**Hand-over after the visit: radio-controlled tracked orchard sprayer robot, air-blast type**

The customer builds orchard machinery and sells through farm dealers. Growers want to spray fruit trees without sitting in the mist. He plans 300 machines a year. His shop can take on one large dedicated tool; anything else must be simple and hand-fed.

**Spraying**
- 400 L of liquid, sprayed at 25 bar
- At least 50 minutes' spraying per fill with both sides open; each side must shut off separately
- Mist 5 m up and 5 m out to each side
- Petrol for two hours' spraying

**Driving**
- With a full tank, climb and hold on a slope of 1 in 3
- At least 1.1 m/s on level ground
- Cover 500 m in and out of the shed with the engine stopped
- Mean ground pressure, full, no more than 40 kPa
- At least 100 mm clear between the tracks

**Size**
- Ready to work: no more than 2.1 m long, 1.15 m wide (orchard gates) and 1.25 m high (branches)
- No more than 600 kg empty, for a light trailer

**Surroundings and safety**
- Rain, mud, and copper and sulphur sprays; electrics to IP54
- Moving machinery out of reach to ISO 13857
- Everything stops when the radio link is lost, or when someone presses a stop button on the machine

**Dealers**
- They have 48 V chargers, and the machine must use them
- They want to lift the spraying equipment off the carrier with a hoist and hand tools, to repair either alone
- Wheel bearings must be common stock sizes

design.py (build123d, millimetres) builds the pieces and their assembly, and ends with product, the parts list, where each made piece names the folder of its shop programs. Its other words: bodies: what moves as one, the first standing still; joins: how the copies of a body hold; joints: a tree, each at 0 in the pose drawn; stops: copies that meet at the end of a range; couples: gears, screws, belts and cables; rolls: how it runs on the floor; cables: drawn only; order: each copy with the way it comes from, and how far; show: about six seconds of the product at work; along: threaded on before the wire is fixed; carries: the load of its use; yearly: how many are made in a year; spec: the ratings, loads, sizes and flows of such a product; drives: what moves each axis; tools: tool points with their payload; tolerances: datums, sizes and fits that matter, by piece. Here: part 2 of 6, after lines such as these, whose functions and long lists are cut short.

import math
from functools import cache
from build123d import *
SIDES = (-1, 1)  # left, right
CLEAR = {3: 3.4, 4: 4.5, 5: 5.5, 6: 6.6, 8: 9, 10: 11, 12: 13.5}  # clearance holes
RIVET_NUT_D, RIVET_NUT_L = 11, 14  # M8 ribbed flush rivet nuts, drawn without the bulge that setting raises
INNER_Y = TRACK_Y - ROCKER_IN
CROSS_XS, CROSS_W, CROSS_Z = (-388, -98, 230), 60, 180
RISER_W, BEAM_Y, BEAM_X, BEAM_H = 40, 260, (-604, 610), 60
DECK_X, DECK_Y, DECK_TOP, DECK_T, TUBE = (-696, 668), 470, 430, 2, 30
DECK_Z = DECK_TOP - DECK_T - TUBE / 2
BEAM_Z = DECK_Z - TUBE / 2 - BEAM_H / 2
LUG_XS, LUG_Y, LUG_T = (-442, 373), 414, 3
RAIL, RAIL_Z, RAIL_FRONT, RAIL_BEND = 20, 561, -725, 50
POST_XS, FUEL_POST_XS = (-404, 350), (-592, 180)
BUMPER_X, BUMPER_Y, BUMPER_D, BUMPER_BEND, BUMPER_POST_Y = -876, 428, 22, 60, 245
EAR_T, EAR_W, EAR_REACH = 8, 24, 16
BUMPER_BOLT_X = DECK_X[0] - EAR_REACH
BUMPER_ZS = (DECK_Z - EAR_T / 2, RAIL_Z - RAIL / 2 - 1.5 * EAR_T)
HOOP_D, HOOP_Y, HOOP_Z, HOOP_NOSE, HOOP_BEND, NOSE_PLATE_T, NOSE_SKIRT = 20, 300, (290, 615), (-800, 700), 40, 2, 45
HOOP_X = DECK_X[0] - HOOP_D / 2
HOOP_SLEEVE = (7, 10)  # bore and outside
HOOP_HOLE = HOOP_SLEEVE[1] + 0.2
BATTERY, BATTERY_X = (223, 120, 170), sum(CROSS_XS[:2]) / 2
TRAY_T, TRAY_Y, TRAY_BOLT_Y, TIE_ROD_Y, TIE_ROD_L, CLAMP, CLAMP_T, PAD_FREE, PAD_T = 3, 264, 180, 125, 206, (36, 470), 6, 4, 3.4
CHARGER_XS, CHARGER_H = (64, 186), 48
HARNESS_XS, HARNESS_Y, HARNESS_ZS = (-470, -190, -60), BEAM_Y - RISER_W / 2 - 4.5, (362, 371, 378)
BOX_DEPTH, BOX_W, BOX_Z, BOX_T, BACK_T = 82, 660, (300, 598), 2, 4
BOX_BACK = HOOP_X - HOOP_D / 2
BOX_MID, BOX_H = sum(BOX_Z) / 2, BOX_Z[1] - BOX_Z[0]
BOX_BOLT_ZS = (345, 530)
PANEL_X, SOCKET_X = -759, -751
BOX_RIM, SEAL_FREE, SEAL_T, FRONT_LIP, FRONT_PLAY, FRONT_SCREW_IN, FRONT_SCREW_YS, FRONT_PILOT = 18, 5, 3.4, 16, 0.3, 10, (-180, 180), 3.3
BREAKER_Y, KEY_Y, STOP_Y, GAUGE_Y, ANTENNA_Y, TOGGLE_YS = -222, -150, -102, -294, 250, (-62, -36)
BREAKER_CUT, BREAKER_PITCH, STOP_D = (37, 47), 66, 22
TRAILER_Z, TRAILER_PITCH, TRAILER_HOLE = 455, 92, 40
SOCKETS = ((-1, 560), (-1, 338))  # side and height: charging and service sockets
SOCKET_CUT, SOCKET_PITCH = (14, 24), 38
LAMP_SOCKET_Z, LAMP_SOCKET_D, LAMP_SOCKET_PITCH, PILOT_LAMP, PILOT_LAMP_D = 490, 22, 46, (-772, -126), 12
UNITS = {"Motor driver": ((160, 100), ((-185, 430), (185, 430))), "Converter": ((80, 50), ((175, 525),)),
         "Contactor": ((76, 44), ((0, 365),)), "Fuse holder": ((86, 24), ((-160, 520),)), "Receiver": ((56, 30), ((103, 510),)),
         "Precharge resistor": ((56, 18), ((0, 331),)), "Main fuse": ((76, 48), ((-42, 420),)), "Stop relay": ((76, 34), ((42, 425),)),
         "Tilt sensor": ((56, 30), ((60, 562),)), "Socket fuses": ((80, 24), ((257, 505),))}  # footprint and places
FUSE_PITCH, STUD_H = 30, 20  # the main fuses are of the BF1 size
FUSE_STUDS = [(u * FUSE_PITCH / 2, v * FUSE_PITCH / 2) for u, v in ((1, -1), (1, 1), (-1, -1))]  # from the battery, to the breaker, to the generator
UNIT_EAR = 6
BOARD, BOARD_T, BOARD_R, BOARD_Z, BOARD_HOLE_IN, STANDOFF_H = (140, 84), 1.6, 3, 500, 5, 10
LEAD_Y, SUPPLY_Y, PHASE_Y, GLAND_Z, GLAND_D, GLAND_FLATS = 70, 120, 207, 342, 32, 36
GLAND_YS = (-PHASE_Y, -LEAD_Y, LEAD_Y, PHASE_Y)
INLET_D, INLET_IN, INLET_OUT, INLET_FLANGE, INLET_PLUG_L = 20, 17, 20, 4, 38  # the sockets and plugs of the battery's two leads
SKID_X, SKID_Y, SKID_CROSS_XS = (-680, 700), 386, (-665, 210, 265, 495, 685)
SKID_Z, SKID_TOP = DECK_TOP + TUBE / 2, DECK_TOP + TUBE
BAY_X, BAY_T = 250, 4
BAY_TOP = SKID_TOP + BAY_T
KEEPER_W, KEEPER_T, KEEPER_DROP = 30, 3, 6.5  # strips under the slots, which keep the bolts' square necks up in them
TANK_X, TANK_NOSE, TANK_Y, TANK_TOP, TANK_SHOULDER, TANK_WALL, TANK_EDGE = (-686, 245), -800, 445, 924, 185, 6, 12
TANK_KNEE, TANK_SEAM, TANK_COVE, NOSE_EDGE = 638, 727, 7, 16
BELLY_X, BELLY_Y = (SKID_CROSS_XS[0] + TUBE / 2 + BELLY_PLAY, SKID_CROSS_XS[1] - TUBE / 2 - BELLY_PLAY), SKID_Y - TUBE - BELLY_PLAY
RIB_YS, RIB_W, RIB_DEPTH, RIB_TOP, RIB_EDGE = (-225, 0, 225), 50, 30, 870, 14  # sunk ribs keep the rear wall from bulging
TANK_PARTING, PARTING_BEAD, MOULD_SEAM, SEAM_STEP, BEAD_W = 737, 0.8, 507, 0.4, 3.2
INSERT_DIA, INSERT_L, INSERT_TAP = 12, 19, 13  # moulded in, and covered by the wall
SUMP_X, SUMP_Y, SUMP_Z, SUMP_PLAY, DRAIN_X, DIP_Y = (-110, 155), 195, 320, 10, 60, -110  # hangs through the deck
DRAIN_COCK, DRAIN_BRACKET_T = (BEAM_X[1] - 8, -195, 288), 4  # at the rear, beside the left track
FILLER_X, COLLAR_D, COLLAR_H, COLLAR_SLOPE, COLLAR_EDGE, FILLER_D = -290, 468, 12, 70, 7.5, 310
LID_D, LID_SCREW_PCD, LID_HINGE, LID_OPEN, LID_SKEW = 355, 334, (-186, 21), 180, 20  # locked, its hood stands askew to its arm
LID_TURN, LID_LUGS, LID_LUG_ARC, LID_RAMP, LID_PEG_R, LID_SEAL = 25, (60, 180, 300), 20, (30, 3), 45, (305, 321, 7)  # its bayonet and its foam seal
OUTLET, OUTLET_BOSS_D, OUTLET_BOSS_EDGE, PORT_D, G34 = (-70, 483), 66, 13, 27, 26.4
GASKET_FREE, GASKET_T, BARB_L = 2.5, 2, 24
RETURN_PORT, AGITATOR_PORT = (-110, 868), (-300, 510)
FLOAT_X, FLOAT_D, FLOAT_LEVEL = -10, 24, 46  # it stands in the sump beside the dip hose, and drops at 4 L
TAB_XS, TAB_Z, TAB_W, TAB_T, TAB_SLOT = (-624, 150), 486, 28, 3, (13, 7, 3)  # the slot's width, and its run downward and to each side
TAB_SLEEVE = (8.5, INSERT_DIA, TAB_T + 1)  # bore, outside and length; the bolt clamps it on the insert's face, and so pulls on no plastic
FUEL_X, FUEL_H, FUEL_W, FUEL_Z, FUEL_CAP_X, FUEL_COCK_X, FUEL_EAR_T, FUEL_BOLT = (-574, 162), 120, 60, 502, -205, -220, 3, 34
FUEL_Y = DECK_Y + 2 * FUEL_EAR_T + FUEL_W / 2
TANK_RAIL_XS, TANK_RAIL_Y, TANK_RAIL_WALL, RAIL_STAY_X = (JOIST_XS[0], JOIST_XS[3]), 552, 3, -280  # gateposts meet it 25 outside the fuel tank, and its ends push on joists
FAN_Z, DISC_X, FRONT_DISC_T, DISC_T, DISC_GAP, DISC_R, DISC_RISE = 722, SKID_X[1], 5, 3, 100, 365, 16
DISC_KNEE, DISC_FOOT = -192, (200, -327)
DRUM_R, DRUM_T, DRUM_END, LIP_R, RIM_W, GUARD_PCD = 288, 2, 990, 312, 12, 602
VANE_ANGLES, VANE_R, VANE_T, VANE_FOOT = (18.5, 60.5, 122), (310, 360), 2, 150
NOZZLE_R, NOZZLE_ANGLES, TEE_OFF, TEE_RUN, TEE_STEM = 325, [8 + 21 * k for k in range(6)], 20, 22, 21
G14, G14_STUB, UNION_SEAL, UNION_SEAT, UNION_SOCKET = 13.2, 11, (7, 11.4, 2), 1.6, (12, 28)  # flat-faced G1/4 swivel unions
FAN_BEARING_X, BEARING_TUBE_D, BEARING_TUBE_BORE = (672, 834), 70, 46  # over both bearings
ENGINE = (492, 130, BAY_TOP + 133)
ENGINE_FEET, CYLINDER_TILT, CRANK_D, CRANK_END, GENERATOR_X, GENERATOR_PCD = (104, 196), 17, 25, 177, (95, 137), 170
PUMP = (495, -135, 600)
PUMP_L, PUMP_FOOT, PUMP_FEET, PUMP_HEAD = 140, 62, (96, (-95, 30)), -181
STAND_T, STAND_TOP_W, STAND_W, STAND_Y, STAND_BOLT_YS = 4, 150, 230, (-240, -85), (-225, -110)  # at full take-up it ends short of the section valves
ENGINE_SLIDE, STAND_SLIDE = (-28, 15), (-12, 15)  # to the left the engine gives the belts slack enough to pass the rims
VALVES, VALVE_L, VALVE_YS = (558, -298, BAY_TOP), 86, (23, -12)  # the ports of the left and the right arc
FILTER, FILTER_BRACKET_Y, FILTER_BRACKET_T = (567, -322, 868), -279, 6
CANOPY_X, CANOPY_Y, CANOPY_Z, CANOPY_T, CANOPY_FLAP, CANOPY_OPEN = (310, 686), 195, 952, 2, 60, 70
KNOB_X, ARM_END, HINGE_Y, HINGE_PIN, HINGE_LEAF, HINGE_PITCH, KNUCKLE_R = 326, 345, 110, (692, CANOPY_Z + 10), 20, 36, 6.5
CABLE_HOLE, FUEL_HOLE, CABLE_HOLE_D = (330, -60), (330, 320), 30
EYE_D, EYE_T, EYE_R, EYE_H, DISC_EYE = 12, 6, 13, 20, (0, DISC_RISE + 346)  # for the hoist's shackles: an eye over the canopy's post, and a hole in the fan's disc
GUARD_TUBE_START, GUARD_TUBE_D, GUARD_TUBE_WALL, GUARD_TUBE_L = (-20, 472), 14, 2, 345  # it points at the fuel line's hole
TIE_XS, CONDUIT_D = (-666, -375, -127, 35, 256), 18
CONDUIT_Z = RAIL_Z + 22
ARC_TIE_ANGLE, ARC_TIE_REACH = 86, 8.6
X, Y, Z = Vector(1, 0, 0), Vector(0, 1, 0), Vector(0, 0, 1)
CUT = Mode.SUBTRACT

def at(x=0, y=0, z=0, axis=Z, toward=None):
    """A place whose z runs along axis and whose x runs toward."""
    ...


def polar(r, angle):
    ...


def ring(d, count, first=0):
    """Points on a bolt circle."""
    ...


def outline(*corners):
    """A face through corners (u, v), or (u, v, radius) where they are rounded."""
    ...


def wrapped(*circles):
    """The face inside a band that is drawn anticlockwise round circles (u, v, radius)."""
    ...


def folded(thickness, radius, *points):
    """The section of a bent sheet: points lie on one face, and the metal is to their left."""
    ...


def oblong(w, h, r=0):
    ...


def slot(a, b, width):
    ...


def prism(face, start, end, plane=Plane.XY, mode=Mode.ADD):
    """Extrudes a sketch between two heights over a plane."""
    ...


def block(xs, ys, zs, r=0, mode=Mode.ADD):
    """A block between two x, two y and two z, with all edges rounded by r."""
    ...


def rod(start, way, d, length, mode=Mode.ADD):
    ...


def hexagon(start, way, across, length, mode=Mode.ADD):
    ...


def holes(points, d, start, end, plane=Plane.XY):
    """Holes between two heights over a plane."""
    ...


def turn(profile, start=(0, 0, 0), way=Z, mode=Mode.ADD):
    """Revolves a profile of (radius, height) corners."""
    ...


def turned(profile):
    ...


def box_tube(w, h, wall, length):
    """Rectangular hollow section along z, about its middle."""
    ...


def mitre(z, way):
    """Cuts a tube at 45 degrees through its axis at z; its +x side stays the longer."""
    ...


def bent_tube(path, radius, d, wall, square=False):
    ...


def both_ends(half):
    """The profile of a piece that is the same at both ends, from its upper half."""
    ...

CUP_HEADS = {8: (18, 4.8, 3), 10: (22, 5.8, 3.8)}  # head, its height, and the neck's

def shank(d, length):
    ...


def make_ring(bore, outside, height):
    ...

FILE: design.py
# Chassis, deck and rails. Tubes are drawn along z.

DECK_MID, DECK_L = sum(DECK_X) / 2, DECK_X[1] - DECK_X[0]
RISER_L = BEAM_Z - BEAM_H / 2 - CROSS_Z - CROSS_W / 2
POST_FOOT = DECK_Z + TUBE / 2
POST_L = RAIL_Z - RAIL / 2 - POST_FOOT
# Sawn tubes: width, height, wall, length
CROSS_MEMBER, RISER, BEAM = (CROSS_W, CROSS_W, 3, 2 * INNER_Y), (RISER_W, RISER_W, 3, RISER_L), (BEAM_H, RISER_W, 3, BEAM_X[1] - BEAM_X[0])
DECK_SIDE, DECK_END, JOIST = (TUBE, TUBE, 2, DECK_L - TUBE), (TUBE, TUBE, 2, 2 * DECK_Y - TUBE), (TUBE, TUBE, 2, 2 * (DECK_Y - TUBE))
RAIL_POST = (RAIL, RAIL, 2, POST_L)
SKID_SIDE, SKID_CROSS = (TUBE, TUBE, 2, SKID_X[1] - SKID_X[0]), (TUBE, TUBE, 2, 2 * (SKID_Y - TUBE))
CANOPY_POST, CANOPY_ARM = (TUBE, TUBE, 2, CANOPY_Z - TUBE - BAY_TOP), (TUBE, TUBE, 2, ARM_END - BAY_X)
FUEL_TANK = (FUEL_H, FUEL_W, 2, FUEL_X[1] - FUEL_X[0])
# Their holes in the +x wall: place along the tube and diameter
TUBE_HOLES = {
    "cross member": [(s * TRAY_BOLT_Y, RIVET_NUT_D) for s in SIDES],
    "beam": [(x - sum(BEAM_X) / 2, RIVET_NUT_D) for x in CHARGER_XS],
    "deck side": [(x - DECK_MID, RIVET_NUT_D) for x in TAB_XS],
    "joist": [(s * LUG_Y, RIVET_NUT_D) for s in SIDES],
    "fuel post": [(FUEL_Z + s * FUEL_BOLT - POST_FOOT - POST_L / 2, RIVET_NUT_D) for s in SIDES],
    "canopy arm": [(KNOB_X - (ARM_END + BAY_X) / 2, RIVET_NUT_D)],
    "fuel tank": [(FUEL_CAP_X - sum(FUEL_X) / 2, 25)]}


def sawn(tube, drilled=None, mitred=False):
    w, h, wall, length = tube
    with BuildPart() as piece:
        box_tube(w, h, wall, length + mitred * w)
        if mitred:
            for s in SIDES:
                mitre(s * length / 2, s)
        for z, d in TUBE_HOLES.get(drilled, ()):
            holes([(0, z)], d, 0, w, Plane.YZ)
    return piece.part


@cache
def make_cross_member():
    return sawn(CROSS_MEMBER, "cross member")


@cache
def make_riser():
    return sawn(RISER)


@cache
def make_beam():
    return sawn(BEAM, "beam")


@cache
def make_deck_side():
    return sawn(DECK_SIDE, "deck side", mitred=True)


@cache
def make_deck_end():
    return sawn(DECK_END, mitred=True)


@cache
def make_joist():
    return sawn(JOIST, "joist")


@cache
def make_deck_sheet():
    with BuildPart() as piece:
        prism(oblong(DECK_L - 10, 2 * (DECK_Y - RAIL - 3), 3), -DECK_T, 0)
        holes([(x - DECK_MID, s * LUG_Y) for x in LUG_XS for s in SIDES], RIVET_NUT_D + 1, -DECK_T, 0)
        prism(Pos(sum(SUMP_X) / 2 - DECK_MID, 0) * oblong(SUMP_X[1] - SUMP_X[0] + 2 * SUMP_PLAY, 2 * (SUMP_Y + SUMP_PLAY), 20), -DECK_T, 0, mode=CUT)
        holes([(x - DECK_MID, y) for x, y in (CABLE_HOLE, FUEL_HOLE)], CABLE_HOLE_D, -DECK_T, 0)
    return piece.part


GUARD_TUBE_Z = DECK_Z - (TUBE + GUARD_TUBE_D) / 2
GUARD_TUBE = [Vector(*GUARD_TUBE_START, GUARD_TUBE_Z)]
GUARD_TUBE += [GUARD_TUBE[0] + (Vector(*FUEL_HOLE, GUARD_TUBE_Z) - GUARD_TUBE[0]).normalized() * GUARD_TUBE_L]


def make_fuel_guard():
    """The petrol line runs through it where it crosses the track."""
    return make_ring(GUARD_TUBE_D - 2 * GUARD_TUBE_WALL, GUARD_TUBE_D, GUARD_TUBE_L)


@cache
def make_drain_bracket():
    """Drawn about the cock's axis, with x toward the robot's right and y up."""
    inner = RISER_W / 2 - BEAM_Y - DRAIN_COCK[1]
    with BuildPart() as piece:
        prism(outline((inner, -24, 6), (24, -24, 22), (24, 20, 20), (inner + 16, BEAM_Z + 22 - DRAIN_COCK[2], 6), (inner, BEAM_Z + 22 - DRAIN_COCK[2])), -DRAIN_BRACKET_T, 0)
        holes([(0, 0)], PORT_D, -DRAIN_BRACKET_T, 0)
    return piece.part


@cache
def make_box_foot():
    """An angle under the box, on the ends of the hoop."""
    with BuildPart() as piece:
        prism(folded(BOX_T, BOX_T, (-26, -22), (0, -22), (0, -1)), 4 - BOX_W / 2, BOX_W / 2 - 4, Plane.XZ)
    return piece.part


RAIL_PATH = [(RAIL_FRONT, 0, RAIL_Z), (DECK_X[1] - RAIL / 2, 0, RAIL_Z), (DECK_X[1] - RAIL / 2, 0, POST_FOOT)]
HOOP_PATH = [(x, s * HOOP_Y, z) for s in SIDES for x, z in ((HOOP_X, HOOP_Z[0]), (HOOP_X, HOOP_Z[1]), HOOP_NOSE)[::-s]]
BUMPER_PATH = [(x, s * BUMPER_Y, 0) for s in SIDES for x in (BUMPER_BOLT_X - EAR_REACH, BUMPER_X)[::-s]]
BUMPER_POST_L = BUMPER_ZS[1] - BUMPER_ZS[0] - BUMPER_D
BUMPER_POST = (RAIL, RAIL, 2, BUMPER_POST_L)
TANK_RAIL_PATH = [(x, y, DECK_Z) for s, x in zip(SIDES, TANK_RAIL_XS) for y in (DECK_Y, TANK_RAIL_Y)[::-s]]
RAIL_STAY = (RAIL, RAIL, 2, TANK_RAIL_Y - BUMPER_D / 2 - DECK_Y)


@cache
def make_side_rail():
    return bent_tube(RAIL_PATH, RAIL_BEND, RAIL, 2, square=True)


@cache
def make_rail_post():
    return sawn(RAIL_POST)


@cache
def make_fuel_post():
    return sawn(RAIL_POST, "fuel post")


@cache
def make_nose_hoop():
    with BuildPart() as piece:
        add(bent_tube(HOOP_PATH, HOOP_BEND, HOOP_D, 2))
        holes([(s * HOOP_Y, z) for s in SIDES for z in BOX_BOLT_ZS], HOOP_HOLE, HOOP_X - HOOP_D, HOOP_X + HOOP_D, Plane.YZ)
    return piece.part


def make_hoop_sleeve():
    """Keeps the box's bolt from crushing the hoop."""
    return make_ring(*HOOP_SLEEVE, HOOP_D)


NOSE_WAY = Vector(HOOP_NOSE[0] - HOOP_X, 0, HOOP_NOSE[1] - HOOP_Z[1])


@cache
def make_nose_plate():
    """Lies on the hoop's back under the tank's nose, and roofs the switches high enough for the key to be drawn."""
    r, end, lean = HOOP_D / 2, NOSE_WAY.length, NOSE_WAY.get_angle(Z)
    knee = Vector(-r * math.tan(math.radians(lean / 2)), r)
    foot = knee - Vector(polar(NOSE_SKIRT, lean))
    with BuildPart() as piece:
        prism(folded(NOSE_PLATE_T, NOSE_PLATE_T, (foot.X, foot.Y), (knee.X, r), (end, r)), -HOOP_Y, HOOP_Y, Plane.XZ)
        fillet(piece.edges().filter_by(Axis.Z).group_by(Axis.X)[-1], HOOP_BEND)
    return piece.part


@cache
def make_tube_plug(w, h, wall, is_round=False):
    """Ribbed; it grips the bore of a tube's open end."""
    def face(inset):
        return Circle(w / 2 - inset).face() if is_round else oblong(w - 2 * inset, h - 2 * inset, max(1.5 * wall - inset, 0.5 * wall))
    head, ribs, hollow = face(0), face(wall - 0.02), face(wall + 2)
    with BuildPart() as piece:
        prism(head, 0, 2)
        prism(ribs, -12, 0)
        prism(hollow, -12, 0, mode=CUT)
    return piece.part


@cache
def make_bumper_bar():
    return bent_tube(BUMPER_PATH, BUMPER_BEND, BUMPER_D, 2)


@cache
def make_bumper_post():
    return sawn(BUMPER_POST)


@cache
def make_tank_rail():
    """Keeps gateposts off the fuel tank, which is lifted in over it."""
    return bent_tube(TANK_RAIL_PATH, HOOP_BEND, BUMPER_D, TANK_RAIL_WALL)


@cache
def make_rail_stay():
    return sawn(RAIL_STAY)


def ear(reach):
    with BuildPart() as piece:
        prism(outline((-reach, -EAR_W / 2), (EAR_W / 2, -EAR_W / 2, 9), (EAR_W / 2, EAR_W / 2, 9), (-reach, EAR_W / 2)), 0, EAR_T)
        holes([(0, 0)], CLEAR[8], 0, EAR_T)
    return piece.part


@cache
def make_bumper_ear():
    return ear(EAR_REACH)


@cache
def make_rail_ear():
    return ear(DECK_Y - BUMPER_Y - 4)


TRAY_BOLTS = [(x, s * TRAY_BOLT_Y) for x in CROSS_XS[:2] for s in SIDES]


@cache
def make_battery_tray():
    with BuildPart() as piece:
        prism(folded(TRAY_T, TRAY_T, (-TRAY_Y, 25), (-TRAY_Y, -TRAY_T), (TRAY_Y, -TRAY_T), (TRAY_Y, 25)), 2 - BATTERY[0] / 2, BATTERY[0] / 2 - 2, Plane.YZ)
        prism(oblong(CROSS_XS[1] - CROSS_XS[0] + CROSS_W, 2 * TRAY_BOLT_Y + 100, 10), -TRAY_T, 0)
        holes([(x - BATTERY_X, y) for x, y in TRAY_BOLTS], CLEAR[8], -TRAY_T, 0)
        holes([(0, s * TIE_ROD_Y) for s in SIDES], CLEAR[8], -TRAY_T, 0)
        holes([(u * 70, s * TIE_ROD_Y) for s in SIDES for u in SIDES], 20, -TRAY_T, 0)  # drains
    return piece.part


def clamp_strip(thickness):
    with BuildPart() as piece:
        prism(oblong(*CLAMP, 6), 0, thickness)
        holes([(0, s * TIE_ROD_Y) for s in SIDES], CLEAR[8], 0, thickness)
    return piece.part


@cache
def make_battery_clamp():
    return clamp_strip(CLAMP_T)


@cache
def make_battery_pad():
    return clamp_strip(PAD_FREE)


@cache
def make_foam(length, width, thickness):
    with BuildPart() as piece:
        prism(oblong(length, width), 0, thickness)
    return piece.part


POLE_X, POLE_Y, POLE_D, POLE_H, POLE_TAP, MAIN_FUSE_H, LINK_D = 88, 36, 16, 8, 11, 24, 9


@cache
def make_battery():
    length, width, height = BATTERY
    with BuildPart() as piece:
        prism(oblong(length, width - 0.4, 7), 0, height)
        fillet(piece.faces().sort_by(Axis.Z)[-1].edges(), 4)
        for s in SIDES:
            rod((s * POLE_X, POLE_Y, height), Z, POLE_D, POLE_H)
        holes([(s * POLE_X, POLE_Y) for s in SIDES], 6, height + POLE_H - POLE_TAP, height + POLE_H)
    return piece.part


@cache
def make_pole_unit(length):
    """Screwed on an end pole, under a cover that reaches down to the block: the fuse against a short in the lead to the box, or the current sensor"""
    with BuildPart() as piece:
        block((-13, 13), (-13, length - 13), (-POLE_H, MAIN_FUSE_H), 2)
        holes([(0, 0)], POLE_D + 1, -POLE_H, 0)
        shank(6, POLE_TAP - 2)
    return piece.part


@cache
def make_pole_boot():
    """It grips the pole, and covers the link's lug, which leaves along +x"""
    with BuildPart() as piece:
        turn([(0, -POLE_H), (11, -POLE_H), (11, 14, 4), (0, 14)])
        rod((0, 0, LINK_D / 2), X, LINK_D + 4, 24)
        turn([(0, -POLE_H), (POLE_D / 2 - 0.2, -POLE_H), (POLE_D / 2 - 0.2, 0), (POLE_D / 2, 0), (POLE_D / 2, 11), (0, 11)], mode=CUT)
        rod((0, 0, LINK_D / 2), X, LINK_D + 0.2, 24, CUT)
    return piece.part


@cache
def make_generator_controller():
    half = (CHARGER_XS[1] - CHARGER_XS[0]) / 2
    with BuildPart() as piece:
        prism(oblong(2 * half + 24, RISER_W, 5), -4, 0)
        block((14 - half, half - 14), (-58, 16), (-CHARGER_H, 0))
        with GridLocations(9, 0, 10, 1):
            block((-1.5, 1.5), (16, 28), (-CHARGER_H, 0))
        holes([(-half, 0), (half, 0)], CLEAR[8], -4, 0)
    return piece.part


# Electrical box, drawn about the middle of its back face

BOX_BOLTS = [(s * HOOP_Y, z - BOX_MID) for s in SIDES for z in BOX_BOLT_ZS]
UNIT_SCREWS = [(y + s * (size[0] / 2 - UNIT_EAR), z - BOX_MID) for size, places in UNITS.values() for y, z in places for s in SIDES]
BOARD_HOLES = [(u * (BOARD[0] / 2 - BOARD_HOLE_IN), v * (BOARD[1] / 2 - BOARD_HOLE_IN)) for u in SIDES for v in SIDES]
STANDOFFS = [(u, v + BOARD_Z - BOX_MID) for u, v in BOARD_HOLES]
FRONT_SCREWS = [(FRONT_SCREW_IN - BOX_DEPTH, y) for y in FRONT_SCREW_YS]


@cache
def make_box_back():
    """Welded into the body all round; it carries the units and leads their heat out."""
    with BuildPart() as piece:
        prism(oblong(BOX_W - 2 * BOX_T - 0.4, BOX_H - 2 * BOX_T - 0.4, 2), -BACK_T, 0, Plane.YZ)
        for points, d in ((BOX_BOLTS, CLEAR[6]), (UNIT_SCREWS, 4), (STANDOFFS, 3), ([(y, GLAND_Z - BOX_MID) for y in GLAND_YS], GLAND_D + 0.5),
                          ([(s * SUPPLY_Y, GLAND_Z - BOX_MID) for s in SIDES], INLET_D + 0.5)):
            holes(points, d, -BACK_T, 0, Plane.YZ)
    return piece.part


@cache
def make_box_body():
    """Four walls folded from a rim; the corner seams are welded shut, and drawn open"""
    w, h, bend, panel, socket = BOX_W / 2, BOX_H / 2, 2 * BOX_T, PANEL_X - BOX_BACK, SOCKET_X - BOX_BACK
    with BuildPart() as piece:
        prism(folded(BOX_T, BOX_T, (0, h), (-BOX_DEPTH, h), (-BOX_DEPTH, -h), (0, -h)), bend - w, w - bend, Plane.XZ)
        prism(folded(BOX_T, BOX_T, (0, w), (-BOX_DEPTH, w), (-BOX_DEPTH, -w), (0, -w)), bend - h, h - bend)
        prism(oblong(BOX_W - 2 * BOX_RIM, BOX_H - 2 * BOX_RIM, 6), -BOX_DEPTH, BOX_T - BOX_DEPTH, Plane.YZ, CUT)
        holes(FRONT_SCREWS, FRONT_PILOT, -h, h)
        for ys, d in (((KEY_Y, GAUGE_Y), 20.5), ([STOP_Y], STOP_D + 0.5), ([ANTENNA_Y], 16.5), (TOGGLE_YS, 6.4), ([BREAKER_Y + s * BREAKER_PITCH / 2 for s in SIDES], CLEAR[4])):
            holes([(panel, y) for y in ys], d, 0, h)
        prism(Pos(panel, BREAKER_Y) * oblong(*BREAKER_CUT, 1), 0, h, mode=CUT)
        holes([(socket, TRAILER_Z - BOX_MID)], TRAILER_HOLE, 0, w, Plane.XZ)
        holes([(socket, TRAILER_Z - BOX_MID + s * TRAILER_PITCH / 2) for s in SIDES], CLEAR[6], 0, w, Plane.XZ)
        holes([(PILOT_LAMP[0] - BOX_BACK, PILOT_LAMP[1])], PILOT_LAMP_D + 0.5, 0, h)
        for offsets, d in (([0], LAMP_SOCKET_D + 0.5), (SIDES, CLEAR[4])):
            holes([(socket + s * LAMP_SOCKET_PITCH / 2, LAMP_SOCKET_Z - BOX_MID) for s in offsets], d, -w, 0, Plane.XZ)
        for side, z in SOCKETS:
            prism(Pos(socket, z - BOX_MID) * oblong(*SOCKET_CUT, 2), 0, -side * w, Plane.XZ, CUT)
            holes([(socket, z - BOX_MID + s * SOCKET_PITCH / 2) for s in SIDES], CLEAR[4], *sorted((0, -side * w)), Plane.XZ)
    return piece.part


@cache
def make_box_lid():
    w, h, face, lip = BOX_W / 2 + FRONT_PLAY, BOX_H / 2 + FRONT_PLAY, -BOX_DEPTH - SEAL_T, FRONT_LIP - BOX_DEPTH
    with BuildPart() as piece:
        prism(folded(BOX_T, BOX_T, (lip, -h), (face, -h), (face, h), (lip, h)), BOX_T - w, w - BOX_T, Plane.XZ)
        prism(folded(BOX_T, BOX_T, (lip, -w), (face, -w), (face, w), (lip, w)), BOX_T - h, h - BOX_T)
        holes(FRONT_SCREWS, CLEAR[4], -BOX_H, BOX_H)
    return piece.part


@cache
def make_box_seal():
    """Foam tape, pressed by a third"""
    with BuildPart() as piece:
        for inset, mode in ((BOX_RIM - 12, Mode.ADD), (BOX_RIM - 2, CUT)):
            prism(oblong(BOX_W - 2 * inset, BOX_H - 2 * inset, 8), -BOX_DEPTH - SEAL_FREE, -BOX_DEPTH, Plane.YZ, mode)
    return piece.part


@cache
def make_control_board():
    with BuildPart() as piece:
        prism(oblong(*BOARD, BOARD_R), 0, BOARD_T)
        holes(BOARD_HOLES, 3.2, 0, BOARD_T)
    return piece.part


@cache
def make_standoff():
    with BuildPart() as piece:
        hexagon((0, 0, 0), Z, 5.5, STANDOFF_H)
        shank(3, 5)
        holes([(0, 0)], 3, 3, STANDOFF_H)
    return piece.part


def unit_foot(name):
    """The foot of a unit in the box; gives the room on it between the screws."""
    w, h = UNITS[name][0]
    prism(oblong(w, h, 3), 0, 3)
    holes([(s * (w / 2 - UNIT_EAR), 0) for s in SIDES], CLEAR[4], 0, 3)
    return (2 * UNIT_EAR - w / 2, w / 2 - 2 * UNIT_EAR), (-h / 2, h / 2)


@cache
def make_motor_driver():
    with BuildPart() as piece:
        xs, ys = unit_foot("Motor driver")
        block(xs, (ys[0] + 22, ys[1]), (3, 36))
        with GridLocations(10, 0, 13, 1):
            block((-1.2, 1.2), (ys[0] + 22, ys[1]), (36, 48))
        block(xs, (ys[0], ys[0] + 22), (3, 14))
        with Locations(*[(22 * k, ys[0] + 11, 14) for k in range(-2, 3)]):  # battery and phase studs
            rod((0, 0, 0), Z, 10, 8)
    return piece.part


@cache
def make_converter():
    with BuildPart() as piece:
        xs, ys = unit_foot("Converter")
        block(xs, ys, (3, 22))
        with GridLocations(7, 0, 8, 1):
            block((-1, 1), ys, (22, 30))
    return piece.part


@cache
def make_contactor():
    with BuildPart() as piece:
        unit_foot("Contactor")
        turn([(0, 3), (21, 3), (21, 48, 4), (0, 48)])
        for s in SIDES:
            rod((s * 10, 0, 48), Z, 8, 10)
    return piece.part


@cache
def make_fuse_holder(name="Fuse holder"):
    with BuildPart() as piece:
        xs, ys = unit_foot(name)
        block(xs, ys, (3, 22))
        for k in (-1, 0, 1):
            rod((k * 22, 0, 22), Z, 8, 10)
    return piece.part


@cache
def make_receiver():
    with BuildPart() as piece:
        xs, ys = unit_foot("Receiver")
        block(xs, ys, (3, 17))
    return piece.part


@cache
def make_precharge_resistor():
    with BuildPart() as piece:
        xs, ys = unit_foot("Precharge resistor")
        block(xs, (-7, 7), (3, 15))
    return piece.part


@cache
def make_main_fuse():
    """Two fuses that share the battery's stud."""
    with BuildPart() as piece:
        xs, ys = unit_foot("Main fuse")
        block(xs, ys, (3, STUD_H - 9))
        for p in FUSE_STUDS:
            rod((*p, 3), Z, 8, STUD_H - 3)
        with Locations(*[(Vector(FUSE_STUDS[0]) + Vector(p)) / 2 for p in FUSE_STUDS[1:]]):
            block((-7, 7), (-7, 7), (3, STUD_H - 2))
    return piece.part


@cache
def make_stop_relay():
    """In its socket, whose terminals are on all four sides."""
    with BuildPart() as piece:
        xs, ys = unit_foot("Stop relay")
        block(xs, ys, (3, 24))
        block((-20, 20), (-7, 7), (24, 48))
    return piece.part


@cache
def make_tilt_sensor():
    with BuildPart() as piece:
        xs, ys = unit_foot("Tilt sensor")
        block(xs, ys, (3, 14))
    return piece.part


@cache
def make_battery_socket():
    """Drawn from the outside of the box, with its stud inward."""
    with BuildPart() as piece:
        hexagon((0, 0, 0), Z, 27, INLET_FLANGE)
        rod((0, 0, -INLET_IN), Z, INLET_D, INLET_IN + INLET_OUT)
        chamfer(piece.edges().sort_by(Axis.Z)[-1], 1)
        rod((0, 0, 0), -Z, 8, BACK_T + STUD_H)
    return piece.part


@cache
def make_battery_plug():
    r = INLET_D / 2
    with BuildPart() as piece:
        turn([(r, INLET_FLANGE), (r + 3, INLET_FLANGE), (r + 3, INLET_OUT + 8), (7, INLET_PLUG_L), (0, INLET_PLUG_L), (0, INLET_OUT), (r, INLET_OUT)])
        block((-4, 4), (-r - 6, -r - 2), (INLET_FLANGE + 2, INLET_OUT), 1)  # button of its latch
    return piece.part


@cache
def make_gland():
    """Its rubber insert, with a hole that grips each lead, is left out"""
    with BuildPart() as piece:
        hexagon((0, 0, 0), Z, GLAND_FLATS, 14)
        turn([(0, -12), (GLAND_D / 2, -12), (GLAND_D / 2, 14), (17, 14), (17, 24, 4), (0, 24)])
        holes([(0, 0)], 25, -12, 24)
    return piece.part


@cache
def make_grommet(d, sheet):
    return turned([(d / 2 - 3, 2), (d / 2 + 2, 2), (d / 2 + 2, 0), (d / 2, 0), (d / 2, -sheet), (d / 2 + 1, -sheet), (d / 2, -sheet - 2), (d / 2 - 3, -sheet - 2)])


@cache
def make_breaker():
    w, length = (v / 2 - 0.5 for v in BREAKER_CUT)
    with BuildPart() as piece:
        prism(oblong(2 * w + 4, BREAKER_PITCH + 12, 3), 0, 3)
        block((-w, w), (-length, length), (-42, 24))
        block((-0.4, 0.4), (-length, length), (23, 24), mode=CUT)  # seam between the poles
        for s in SIDES:
            block((-0.4, 0.4), (s * length - 1, s * length + 1), (3, 24), mode=CUT)
            block((s * 9 - 4, s * 9 + 4), (-3, 5), (24, 28))  # levers
        block((1 - w, w - 1), (-4, 6), (26, 33), 2)  # their tie bar
        holes([(0, s * BREAKER_PITCH / 2) for s in SIDES], CLEAR[4], 0, 3)
    return piece.part


@cache
def make_key_switch():
    with BuildPart() as piece:
        turn([(0, -32), (10, -32), (10, 0), (14, 0), (14, 9, 2), (11, 9), (11, 18, 2), (0, 18)])
        prism(outline((-9, 17), (9, 17), (9, 35, 5), (-9, 35, 5)), -3, 3, Plane.XZ)  # bow of the key, whose blade is 20 long
    return piece.part


@cache
def make_stop_button():
    r = STOP_D / 2
    return turned([(0, -40), (r, -40), (r, 0), (14, 0), (14, 5), (7, 5), (7, 8), (15, 8), (15, 15, 5), (0, 16)])


@cache
def make_battery_gauge():
    with BuildPart() as piece:
        prism(oblong(44, 34, 4), 0, 4)
        rod((0, 0, 0), -Z, 20, 24)
    return piece.part


@cache
def make_antenna():
    return turned([(0, -13), (8, -13), (8, 0), (11, 0), (11, 5), (6, 9), (5, 34, 4), (0, 34)])


@cache
def make_toggle():
    with BuildPart() as piece:
        block((-6.5, 6.5), (-4, 4), (-14, -BOX_T))
        turn([(0, -BOX_T), (3, -BOX_T), (3, 6), (1.3, 6), (1.6, 16, 1), (0, 16)])
    return piece.part


@cache
def make_socket():
    """Two-pole panel socket with its dust cap."""
    w, h = SOCKET_CUT
    with BuildPart() as piece:
        prism(wrapped((0, -SOCKET_PITCH / 2, 5), (w / 2, -h / 2, 3), (w / 2, h / 2, 3), (0, SOCKET_PITCH / 2, 5), (-w / 2, h / 2, 3), (-w / 2, -h / 2, 3)), 0, 3)
        prism(oblong(w - 0.6, h - 0.6, 2), -16, 0)
        prism(oblong(w + 4, h + 3, 3), 3, 12)
        holes([(0, s * SOCKET_PITCH / 2) for s in SIDES], CLEAR[4], 0, 3)
    return piece.part


@cache
def make_lamp_socket():
    """Round, with its dust cap."""
    with BuildPart() as piece:
        prism(wrapped((-LAMP_SOCKET_PITCH / 2, 0, 6), (0, -1, 15), (LAMP_SOCKET_PITCH / 2, 0, 6), (0, 1, 15)), 0, 3)
        turn([(0, -16), (LAMP_SOCKET_D / 2, -16), (LAMP_SOCKET_D / 2, 3), (13, 3), (13, 14, 3), (0, 14)])
        block((-3, 3), (-21, -10), (9, 12))  # tab of the cap
        holes([(s * LAMP_SOCKET_PITCH / 2, 0) for s in SIDES], CLEAR[4], 0, 3)
    return piece.part


@cache
def make_pilot_lamp():
    return turned([(0, -20), (PILOT_LAMP_D / 2, -20), (PILOT_LAMP_D / 2, 0), (8, 0), (8, 4, 2.5), (0, 4)])


@cache
def make_trailer_socket():
    """Seven poles, ISO 1185."""
    with BuildPart() as piece:
        prism(wrapped((0, -TRAILER_PITCH / 2, 11), (6, 0, 24), (0, TRAILER_PITCH / 2, 11), (-6, 0, 24)), 0, 4)
        turn([(0, -18), (19, -18), (19, 0), (23, 0), (23, 34), (18, 34), (18, 8), (0, 8)])
        block((-14, 14), (20, 31), (12, 40), 3)  # hinge of its flap
        holes([(0, s * TRAILER_PITCH / 2) for s in SIDES], CLEAR[6], 0, 4)
    return piece.part


@cache
def make_trailer_plug():
    with BuildPart() as piece:
        turn([(0, 8), (18, 8), (18, 41), (19.5, 41), (17, 64), (13, 72), (0, 72)])
        prism(wrapped((0, -26, 6), (3, 0, 19), (0, 26, 6), (-3, 0, 19)), 54, 59)  # finger grip
    return piece.part

def cable_tie(circles, head):
    """A band round circles (y, z, radius)."""
    with BuildPart() as piece:
        prism(wrapped(*((y, z, r + 1.2) for y, z, r in circles)), -2.4, 2.4, Plane.YZ)
        prism(wrapped(*circles), -3, 3, Plane.YZ, CUT)
        block((-4, 4), (head[0] - 7, head[0]), (head[1] - 6, head[1] - 0.5))
    return piece.part


@cache
def make_cable_tie():
    """Round the rail and the conduit on it."""
    return cable_tie([(-7, 7, 3), (-7, -7, 3), (7, -7, 3), (7, 7, 3), (0, CONDUIT_Z - RAIL_Z, CONDUIT_D / 2)], (-7, -RAIL / 2))


@cache
def make_harness_tie():
    """Round the right beam and the generator controller's leads"""
    y, z, r = RISER_W / 2 - 4.5, BEAM_H / 2 - 4.5, 4.5
    return cable_tie([(-y, -z, r), (y, -z, r), (y, z, r), (-y, z, r), *((HARNESS_Y - BEAM_Y, h - BEAM_Z, r) for h in HARNESS_ZS[::-2])], (0, BEAM_H / 2 + 6.8))


@cache
def make_arc_tie():
    """Round a hose of the right arc and the throttle's lead."""
    return cable_tie([(0, 0, 6.5), (ARC_TIE_REACH, 0, 2)], (3.5, -6.5))


# Skid and tank

@cache
def make_skid_side():
    return sawn(SKID_SIDE)


@cache
def make_skid_cross():
    return sawn(SKID_CROSS)


@cache
def make_skid_lug():
    """A channel with sloping cheeks; y runs outward from the skid."""
    reach = LUG_Y - SKID_Y
    with BuildPart() as piece:
        prism(folded(LUG_T, LUG_T, (-27, 27), (-27, 0), (27, 0), (27, 27)), -18, reach, Plane.XZ)
        prism(outline((-8, 27), (18, 17), (18, 27)), -27, 27, Plane.YZ, CUT)
        holes([(0, 0)], CLEAR[8], 0, LUG_T)
    return piece.part


ENGINE_BOLTS = [(ENGINE[0] + u * ENGINE_FEET[0] / 2, ENGINE[1] + v * ENGINE_FEET[1] / 2) for u in SIDES for v in SIDES]
STAND_BOLTS = [(PUMP[0] + u * (STAND_W / 2 - 14), y) for u in SIDES for y in STAND_BOLT_YS]
PUMP_BOLTS = [(PUMP[0] + u * PUMP_FEET[0] / 2, PUMP[1] + y) for u in SIDES for y in PUMP_FEET[1]]
VALVE_BOLTS = [(VALVES[0] + s * 34, VALVES[1] - s * 33) for s in SIDES]
JUNCTION = (325, -200, BAY_TOP)
JUNCTION_BOLTS = [(JUNCTION[0], JUNCTION[1] + s * 48) for s in SIDES]


def keyhole(k, d, slide):
    """How far bolt k of four lies from the hole that its head comes in by, toward the middle of what it holds."""
    return slide[k % 2 == 0] + (-1) ** k * 2 * d


@cache
def make_bay_plate():
    """Drawn in the robot's x and y. The engine and the pump's stand slide in slots to tension the belts; their bolts go in from above."""
    with BuildPart() as piece:
        prism(Pos((BAY_X + SKID_X[1]) / 2, 0) * oblong(SKID_X[1] - BAY_X, 2 * SKID_Y, 3), -BAY_T, 0)
        for bolts, d, slide in ((ENGINE_BOLTS, 10, ENGINE_SLIDE), (STAND_BOLTS, 8, STAND_SLIDE)):
            for k, (x, y) in enumerate(bolts):
                left, right = sorted((keyhole(k, d, slide), slide[k % 2]))
                prism(Pos(x, y + (left + right) / 2) * oblong(d + 0.9, right - left + d + 0.9, 0.6), -BAY_T, 0, mode=CUT)
                holes([(x, y + keyhole(k, d, slide))], CUP_HEADS[d][0] + 1, -BAY_T, 0)
        holes(VALVE_BOLTS + JUNCTION_BOLTS, 5, -BAY_T, 0)
        holes([CABLE_HOLE, FUEL_HOLE], CABLE_HOLE_D, -BAY_T, 0)
    return piece.part


@cache
def make_bolt_keeper():
    with BuildPart() as piece:
        prism(oblong(KEEPER_W, SKID_CROSS[3]), -KEEPER_T, 0)
    return piece.part


@cache
def tank_body(inset=0):
    """The tank's skin, or the room that lies inset inside it; drawn where it stands."""
    (front, rear), y, top, floor = TANK_X, TANK_Y - inset, TANK_TOP - inset, SKID_TOP + inset
    slope = math.atan2(TANK_SEAM - TANK_KNEE, front - TANK_NOSE)
    drop = inset * (1 - math.sin(slope)) / math.cos(slope)
    with BuildPart() as piece:
        prism(outline((-y, floor), (y, floor), (y, top, TANK_SHOULDER - inset), (-y, top, TANK_SHOULDER - inset)), TANK_NOSE, rear, Plane.YZ)
        side = outline((front + inset, SKID_TOP - 1), (rear - inset, SKID_TOP - 1), (rear - inset, TANK_TOP + 1), (TANK_NOSE + inset, TANK_TOP + 1),
                       (TANK_NOSE + inset, TANK_SEAM + drop, NOSE_EDGE - inset), (front + inset, TANK_KNEE + drop, 2 * TANK_EDGE + inset))
        prism(side, -DECK_Y, DECK_Y, Plane.XZ, Mode.INTERSECT)
        for rib_y in RIB_YS:
            prism(slot((rib_y, DECK_TOP), (rib_y, RIB_TOP - RIB_W / 2), RIB_W + 2 * inset), rear - RIB_DEPTH - inset, rear, Plane.YZ, CUT)
        for x, radius in ((rear - RIB_DEPTH - inset, RIB_EDGE + inset), (rear - inset, RIB_EDGE - inset)):
            fillet([e for e in piece.edges() if abs(e.center().X - x) < 1e-6 and floor + 1 < e.center().Z < RIB_TOP + inset + 1 and abs(e.center().Y) < RIB_YS[-1] + RIB_W and is_sharp(piece.part, e)], radius)
        fillet([e for e in piece.edges() if is_sharp(piece.part, e)], TANK_EDGE - inset)
        block((BELLY_X[0] + inset, BELLY_X[1] - inset), (inset - BELLY_Y, BELLY_Y - inset), (DECK_TOP + inset, TANK_KNEE), 2 * TANK_EDGE - inset)
        block((SUMP_X[0] + inset, SUMP_X[1] - inset), (inset - SUMP_Y, SUMP_Y - inset), (SUMP_Z + inset, TANK_KNEE), 2 * TANK_EDGE - inset)
        r, run = COLLAR_D / 2 - inset * math.tan(math.radians(COLLAR_SLOPE / 2)), 1 / math.tan(math.radians(COLLAR_SLOPE))
        turn([(0, top - 1), (r + run, top - 1), (r - run * COLLAR_H, top + COLLAR_H, COLLAR_EDGE - inset / 2), (0, top + COLLAR_H)], (FILLER_X, 0, 0))  # the wall thickens in its edge
        fillet([e for e in piece.edges() if is_sharp(piece.part, e)], TANK_COVE + inset)
        r, length = OUTLET_BOSS_D / 2 - inset, TANK_Y - SKID_Y - TANK_COVE - 2 * inset
        turn([(0, 0), (r, 0, OUTLET_BOSS_EDGE - inset), (r, length, OUTLET_BOSS_EDGE - inset), (0, length)], (OUTLET[0], -y, OUTLET[1]), Y)
        fillet([e for e in piece.edges() if is_sharp(piece.part, e)], TANK_COVE + inset)
    return piece.part


def is_sharp(solid, edge):
    p = edge @ 0.5
    normals = [f.normal_at(p) for f in solid.faces() if any(edge.is_same(e) for e in f.edges())]
    return len(normals) == 2 and normals[0].dot(normals[1]) < 0.99


COLLAR_TOP = TANK_TOP + COLLAR_H
OUTLET_AT = at(OUTLET[0], -TANK_Y, OUTLET[1], -Y, X)
PORTS = [OUTLET_AT, at(TANK_X[1], *RETURN_PORT, X, -Z), at(TANK_X[1], *AGITATOR_PORT, X), at(FLOAT_X, DIP_Y, SUMP_Z, -Z), at(DRAIN_X, 0, SUMP_Z, -Z, (*polar(1, -20), 0))]
DRAIN_AT = at(DRAIN_COCK[0] - GASKET_T, *DRAIN_COCK[1:], X, Z)
TANK_INSERTS = [at(x, s * TANK_Y, TAB_Z, Y * s) for s in SIDES for x in TAB_XS]
INSERT_OUTSIDE = [(INSERT_DIA / 2, 0), (INSERT_DIA / 2, -INSERT_L, INSERT_DIA / 2 - 0.5), (0, -INSERT_L)]
LID_SCREWS = [(FILLER_X + u, v) for u, v in ring(LID_SCREW_PCD, 6, 30)]


@cache
def tank_skin():
    """With the bead that the mould's parting leaves round sides and nose, and the faint step of a seam in the mould's lower half."""
    nose, knee, rear, side = TANK_NOSE - PARTING_BEAD, TANK_X[0] + TANK_EDGE + 1, TANK_X[1] - TANK_EDGE - 1, TANK_Y + PARTING_BEAD
    with BuildPart() as piece:
        add(tank_body())
        parting = outline(*(corner for s in SIDES for corner in ((nose, s * side, TANK_EDGE + PARTING_BEAD), (rear, s * side), (rear, s * SKID_Y), (TANK_X[0], s * SKID_Y))[::-s]))
        extrude(Plane.XY.offset(TANK_PARTING) * parting, BEAD_W / 2, both=True, taper=28)
        flat = outline((knee, MOULD_SEAM), (rear - 2, MOULD_SEAM), (rear - 2, TANK_PARTING + 1.5), (nose + 2 * TANK_EDGE, TANK_PARTING + 1.5), (nose + 2 * TANK_EDGE, TANK_SEAM), (knee, TANK_KNEE + TANK_COVE))
        for s in SIDES:
            extrude(Plane.XZ.offset(s * (TANK_Y - SEAM_STEP)) * flat, 2 * SEAM_STEP, both=True, taper=65)
    return piece.part


@cache
def make_tank():
    boss = INSERT_DIA / 2 + TANK_WALL
    with BuildPart() as piece:
        add(tank_skin())
        add(tank_body(TANK_WALL), mode=CUT)
        with Locations(*TANK_INSERTS):
            add(turned([(0, -1), (boss + 3, -1), (boss + 3, -TANK_WALL), (boss, -TANK_WALL, 2.5), (boss, -INSERT_L - TANK_WALL, boss - 0.5), (0, -INSERT_L - TANK_WALL)]))
            add(turned([(0, 0), *INSERT_OUTSIDE]), mode=CUT)
        holes([(FILLER_X, 0)], FILLER_D, TANK_TOP - 20, COLLAR_TOP)
        holes(LID_SCREWS, CLEAR[5], TANK_TOP, COLLAR_TOP)
        with Locations(*PORTS):
            rod((0, 0, 1), -Z, PORT_D, TANK_WALL + 2, CUT)
    return piece.part


@cache
def make_tank_insert():
    """Blind and domed; its knurl is left out"""
    return turned([(4, 0), *INSERT_OUTSIDE, (0, -INSERT_TAP), (4, -INSERT_TAP)])


@cache
def make_tank_tab():
    """It only holds the tank down, by the sleeve in its slot: the tank may swell, and its belly reach the skid."""
    step, (width, run, aside) = DECK_TOP + TAB_T, TAB_SLOT
    with BuildPart() as piece:
        prism(folded(TAB_T, TAB_T, (TANK_Y, TAB_Z + 18), (TANK_Y, step), (DECK_Y, step), (DECK_Y, DECK_Z - 14)), -TAB_W / 2, TAB_W / 2, Plane.YZ)
        holes([(0, DECK_Z)], CLEAR[8], -DECK_Y - TAB_T, 0, Plane.XZ)
        prism(wrapped(*((u, TAB_Z + v, width / 2) for u, v in ((aside, 0), (-aside, 0), (0, -run)))), -DECK_Y - TAB_T, 0, Plane.XZ, CUT)
    return piece.part


def make_tab_sleeve():
    return make_ring(*TAB_SLEEVE)


RING_T, RING_SEAL_FREE, RING_SEAL_T = 5, 3, 2


@cache
def make_lid_gasket():
    """Foam, pressed by a third."""
    with BuildPart() as piece:
        add(make_ring(FILLER_D, LID_D + 4, RING_SEAL_FREE))
        holes(ring(LID_SCREW_PCD, 6, 30), 5, 0, RING_SEAL_FREE)
    return piece.part


def bayonet_lugs(*profile):
    for angle in LID_LUGS:
        revolve(Rot(0, 0, angle - LID_LUG_ARC / 2) * (Plane.XZ * outline(*profile)), Axis.Z, LID_LUG_ARC)


@cache
def make_lid_ring():
    x, z = LID_HINGE
    with BuildPart() as piece:
        turn([(137, -22), (FILLER_D / 2 - 0.5, -22), (FILLER_D / 2 - 0.5, 0), (LID_D / 2 + 3, 0), (LID_D / 2 + 3, RING_T), (149, RING_T), (149, -18), (137, -18)])
        bayonet_lugs((144, -5), (150, -5), (150, 0), (144, 0))
        block((x - 12, -170), (-42, 42), (0, RING_T))
        prism(wrapped((x - 8, RING_T, 0), (x + 6, RING_T, 0), (x, z, 8)), -22, 22, Plane.XZ)
        rod((x, -42, z), Y, 7, 84)
        holes(ring(LID_SCREW_PCD, 6, 30), CLEAR[5], 0, RING_T)
    return piece.part


LID_DOME = [(0, 24), (60, 23, 200), (LID_D / 2, 12)]


def blended(profile, width, plane):
    """A raised shape on the lid, with the edges of its two sides rounded."""
    with BuildPart() as shape:
        prism(profile, -width / 2, width / 2, plane)
        fillet([e for face in shape.faces().filter_by(plane) for e in face.edges().sort_by(Axis.Z)[1:]], 3)
    return shape.part


@cache
def make_lid():
    """A low dome with a hood over its breather and two grips. A short turn on its arm draws its lugs, ramps first, under the ring's."""
    r, hood = LID_D / 2, blended(outline((30, 21), (168, 11), (130, 42, 80), (30, 42)), 68, Plane.XZ)
    grips = [blended(outline((-48, 12), (64, 12), (12, 41, 70), (-46, 34, 8)), 22, Plane.XZ.offset(s * 132)) for s in SIDES]
    with BuildPart() as piece:
        turn([*LID_DOME, (r, RING_T), (r - 3, RING_T), (r - 3, 10), (152, 10), (152, RING_T), (143, RING_T), (143, -9), (140, -9), (140, 11), (60, 19), (0, 20)])
        bayonet_lugs((142, -9), (147.5, -9), (147.5, -5), (142, -5))
        ramp = outline((-2, -5 - LID_RAMP[1]), (LID_RAMP[0], -5), (-2, -5))
        for angle in LID_LUGS:
            with BuildPart(mode=CUT):
                prism(ramp, 130, 150, Plane(Rot(0, 0, angle - LID_LUG_ARC / 2) * Plane.YZ.location))
                rod((0, 0, -9), Z, 2 * 143, 9, CUT)
        with Locations(Rot(0, 0, LID_SKEW)):
            add([hood, *grips])
            block((118, r), (-24, 24), (19, 42), mode=CUT)
        turn([(0, 22), (8, 22), (8, 38.2), (12, 38.2), (12, 41), (0, 41)])  # pivot
        rod((*polar(LID_PEG_R, 180 - LID_TURN / 2), 22), Z, 6, 8)  # peg that ends the turn
    return piece.part


@cache
def make_lid_arm():
    x, z = LID_HINGE
    with BuildPart() as piece:
        prism(wrapped((x, z, 11), (20, 31, 11)), -40, 40, Plane.XZ)
        prism(outline((x - 12, -40), (x + 50, -40), (x + 85, -27), (27, -27, 26), (27, 27, 26), (x + 85, 27), (x + 50, 40), (x - 12, 40)), 0, 60, mode=Mode.INTERSECT)
        block((x - 12, x + 18), (-22.5, 22.5), (0, 60), mode=CUT)
        block((-38, 30), (-40, 40), (28, 35), mode=CUT)  # its forked end
        rod((x, -42, z), Y, 7.2, 84, CUT)
        turn([*LID_DOME, (LID_D / 2, 0), (0, 0)], (0, 0, 0.2), mode=CUT)
        turn([(0, 22), (8.1, 22), (8.1, 38), (12.5, 38), (12.5, 50), (0, 50)], mode=CUT)
        with BuildSketch(Plane.XY.offset(22)):
            SlotArc(Edge.make_three_point_arc(*(polar(LID_PEG_R, 180 + k * LID_TURN / 2) for k in (-1, 0, 1))), 6.04)
        extrude(amount=9, mode=CUT)
    return piece.part


@cache
def make_basket():
    with BuildPart() as piece:
        turn([(0, -200), (118, -200), (136, -18), (143, -18), (143, -15), (134, -15), (116, -198), (0, -198)])
        with PolarLocations(0, 12):
            block((20, 105), (-4, 4), (-201, -197), mode=CUT)
    return piece.part


def bulkhead():
    """G3/4 through the tank's wall, with a hexagon over its gasket."""
    hexagon((0, 0, GASKET_T), Z, 34, 9)
    rod((0, 0, GASKET_T), -Z, G34, 22)


ELBOW_OUT, ELBOW_REACH = 24, 46


@cache
def make_elbow(hose, inner_tail=False):
    with BuildPart() as piece:
        bulkhead()
        if inner_tail:
            rod((0, 0, -20), -Z, hose, BARB_L)
        turn([(0, 10), (hose * 0.6, 10), (hose * 0.6, ELBOW_OUT + hose * 0.65, hose * 0.45), (0, ELBOW_OUT + hose * 0.65)])
        rod((0, 0, ELBOW_OUT), X, hose, ELBOW_REACH + BARB_L)
        hexagon((ELBOW_REACH - 16, 0, ELBOW_OUT), X, hose + 12, 16)
        rod((0, 0, ELBOW_OUT + 3), -Z, hose - 4, 80, CUT)
        rod((0, 0, ELBOW_OUT), X, hose - 5, 80, CUT)
    return piece.part


@cache
def make_agitator():
    with BuildPart() as piece:
        bulkhead()
        turn([(0, -20), (9, -20), (6, -70), (0, -70)])
        rod((0, 0, GASKET_T + 9), Z, G14, G14_STUB)
        holes([(0, 0)], 4, -64, 30)
        holes([(0, 0)], 2, -70, -64)
    return piece.part


@cache
def make_float_switch():
    """A ring float on an upright stem; it passes the port's hole, and its lead plugs in from below."""
    r = FLOAT_D / 2
    with BuildPart() as piece:
        bulkhead()
        rod((0, 0, 0), -Z, 8, FLOAT_LEVEL + r + 6)
        turn(both_ends([(0, r), (r, r, 3)]), (0, 0, -FLOAT_LEVEL))
    return piece.part


@cache
def make_drain_cock():
    """A ball cock with a hose tail at each end, drawn shut"""
    with BuildPart() as piece:
        bulkhead()
        turn([(0, -20 - BARB_L), (9.5, -20 - BARB_L), (9.5, 10), (13, 10), (16, 18), (16, 42), (12, 48), (9.5, 48), (9.5, 48 + BARB_L), (0, 48 + BARB_L)])
        rod((0, 0, 30), X, 12, 24)
        block((24, 28), (-55, 7), (23, 37))  # lever
        for start, end in ((-20 - BARB_L, 22), (38, 48 + BARB_L)):
            holes([(0, 0)], 15, start, end)
    return piece.part


FUEL_COCK_D, COCK_SEAL, COCK_NUT_H = 12, (12, 19, 1.5), 6


@cache
def make_fuel_tank():
    with BuildPart() as piece:
        add(sawn(FUEL_TANK, "fuel tank"))
        holes([(0, FUEL_COCK_X - sum(FUEL_X) / 2)], FUEL_COCK_D + 0.5, -FUEL_H, 0, Plane.YZ)
    return piece.part


FUEL_EAR = FUEL_POST_XS[1] - FUEL_X[1]


@cache
def make_fuel_end():
    """Closes the tube, and is folded out to lie on a post."""
    with BuildPart() as piece:
        prism(folded(FUEL_EAR_T, FUEL_EAR_T, (0, FUEL_W / 2 + 2), (0, DECK_Y - FUEL_Y), (FUEL_EAR + 12, DECK_Y - FUEL_Y)), -FUEL_H / 2 - 2, FUEL_H / 2 + 2)
        holes([(FUEL_EAR, s * FUEL_BOLT) for s in SIDES], CLEAR[8], 0, FUEL_W, Plane.XZ)
    return piece.part


NECK_OUTSIDE, NECK_BORE = [(16.5, 24), (18, 22.5), (18, 0)], 25
FUEL_BOSS_D, FUEL_BOSS_L = 22, 12


@cache
def make_filler_neck():
    return turned([(NECK_BORE / 2, 24), *NECK_OUTSIDE, (NECK_BORE / 2, 0)])


def make_fuel_boss():
    return make_ring(FUEL_COCK_D, FUEL_BOSS_D, FUEL_BOSS_L)


@cache
def make_fuel_cap():
    with BuildPart() as piece:
        turn([(18, -13), (28, -13), (28, 9, 4), (12, 9), (11, 7), (0, 7), (0, 0), (18, 0)])
        holes(ring(60, 10), 9, -13, 9)
    return piece.part


@cache
def make_fuel_cock():
    """Turned to point aft, it is locked by a nut on a thread seal."""
    with BuildPart() as piece:
        rod((0, 0, -FUEL_BOSS_L), Z, FUEL_COCK_D, 36)
        rod((0, 9, 17), -Y, 16, 20)
        block((-16, 4), (-14, -11), (13, 21))  # lever
        rod((0, 0, 17), X, 7, 24)
        rod((0, 0, -FUEL_BOSS_L), Z, 4, 29, CUT)
        rod((0, 0, 17), X, 3.5, 24, CUT)
    return piece.part


# Fan. Its pieces are drawn with z along the fan's axis, x toward the robot's right and y up.

def on_ring(r, angle):
    """A point of the nozzle ring, by its angle from the top."""
    u, v = polar(r, 90 - angle)
    return u, v + DISC_RISE


def disc_face():
    w, z = DISC_FOOT
    return outline((-DISC_R, DISC_KNEE, 20), (-w, z, 20), (w, z, 20), (DISC_R, DISC_KNEE, 20), (DISC_R, DISC_RISE + DISC_R, DISC_R), (-DISC_R, DISC_RISE + DISC_R, DISC_R))


NOZZLES = [s * a for s in SIDES for a in NOZZLE_ANGLES]
HINGE_BOLTS = [(s * HINGE_Y + u * HINGE_PITCH / 2, HINGE_PIN[1] + HINGE_LEAF - FAN_Z) for s in SIDES for u in SIDES]
BRACKET_BOLTS = [(FILTER_BRACKET_Y + 26, FILTER[2] - FAN_Z + s * 11) for s in SIDES]
COIL_SCREWS, COIL_EAR_T = ring(168, 3, 90), 3


@cache
def make_front_disc():
    with BuildPart() as piece:
        prism(disc_face(), 0, FRONT_DISC_T)
        for points, d in (([(0, 0)], BEARING_TUBE_D + 0.4), ([on_ring(NOZZLE_R, a) for a in NOZZLES], G14 + 0.4), (HINGE_BOLTS + BRACKET_BOLTS, CLEAR[6]), (COIL_SCREWS, 5), (HOOD_BOLTS, 6), ([DISC_EYE], EYE_D)):
            holes(points, d, 0, FRONT_DISC_T)
    return piece.part


@cache
def make_rear_disc():
    with BuildPart() as piece:
        prism(disc_face(), 0, DISC_T)
        holes([(0, 0)], 2 * DRUM_R - 2, 0, DISC_T)
    return piece.part


@cache
def make_guide_vane():
    with BuildPart() as piece:
        prism(oblong(VANE_R[1] - VANE_R[0], DISC_GAP), -VANE_T / 2, VANE_T / 2)
    return piece.part
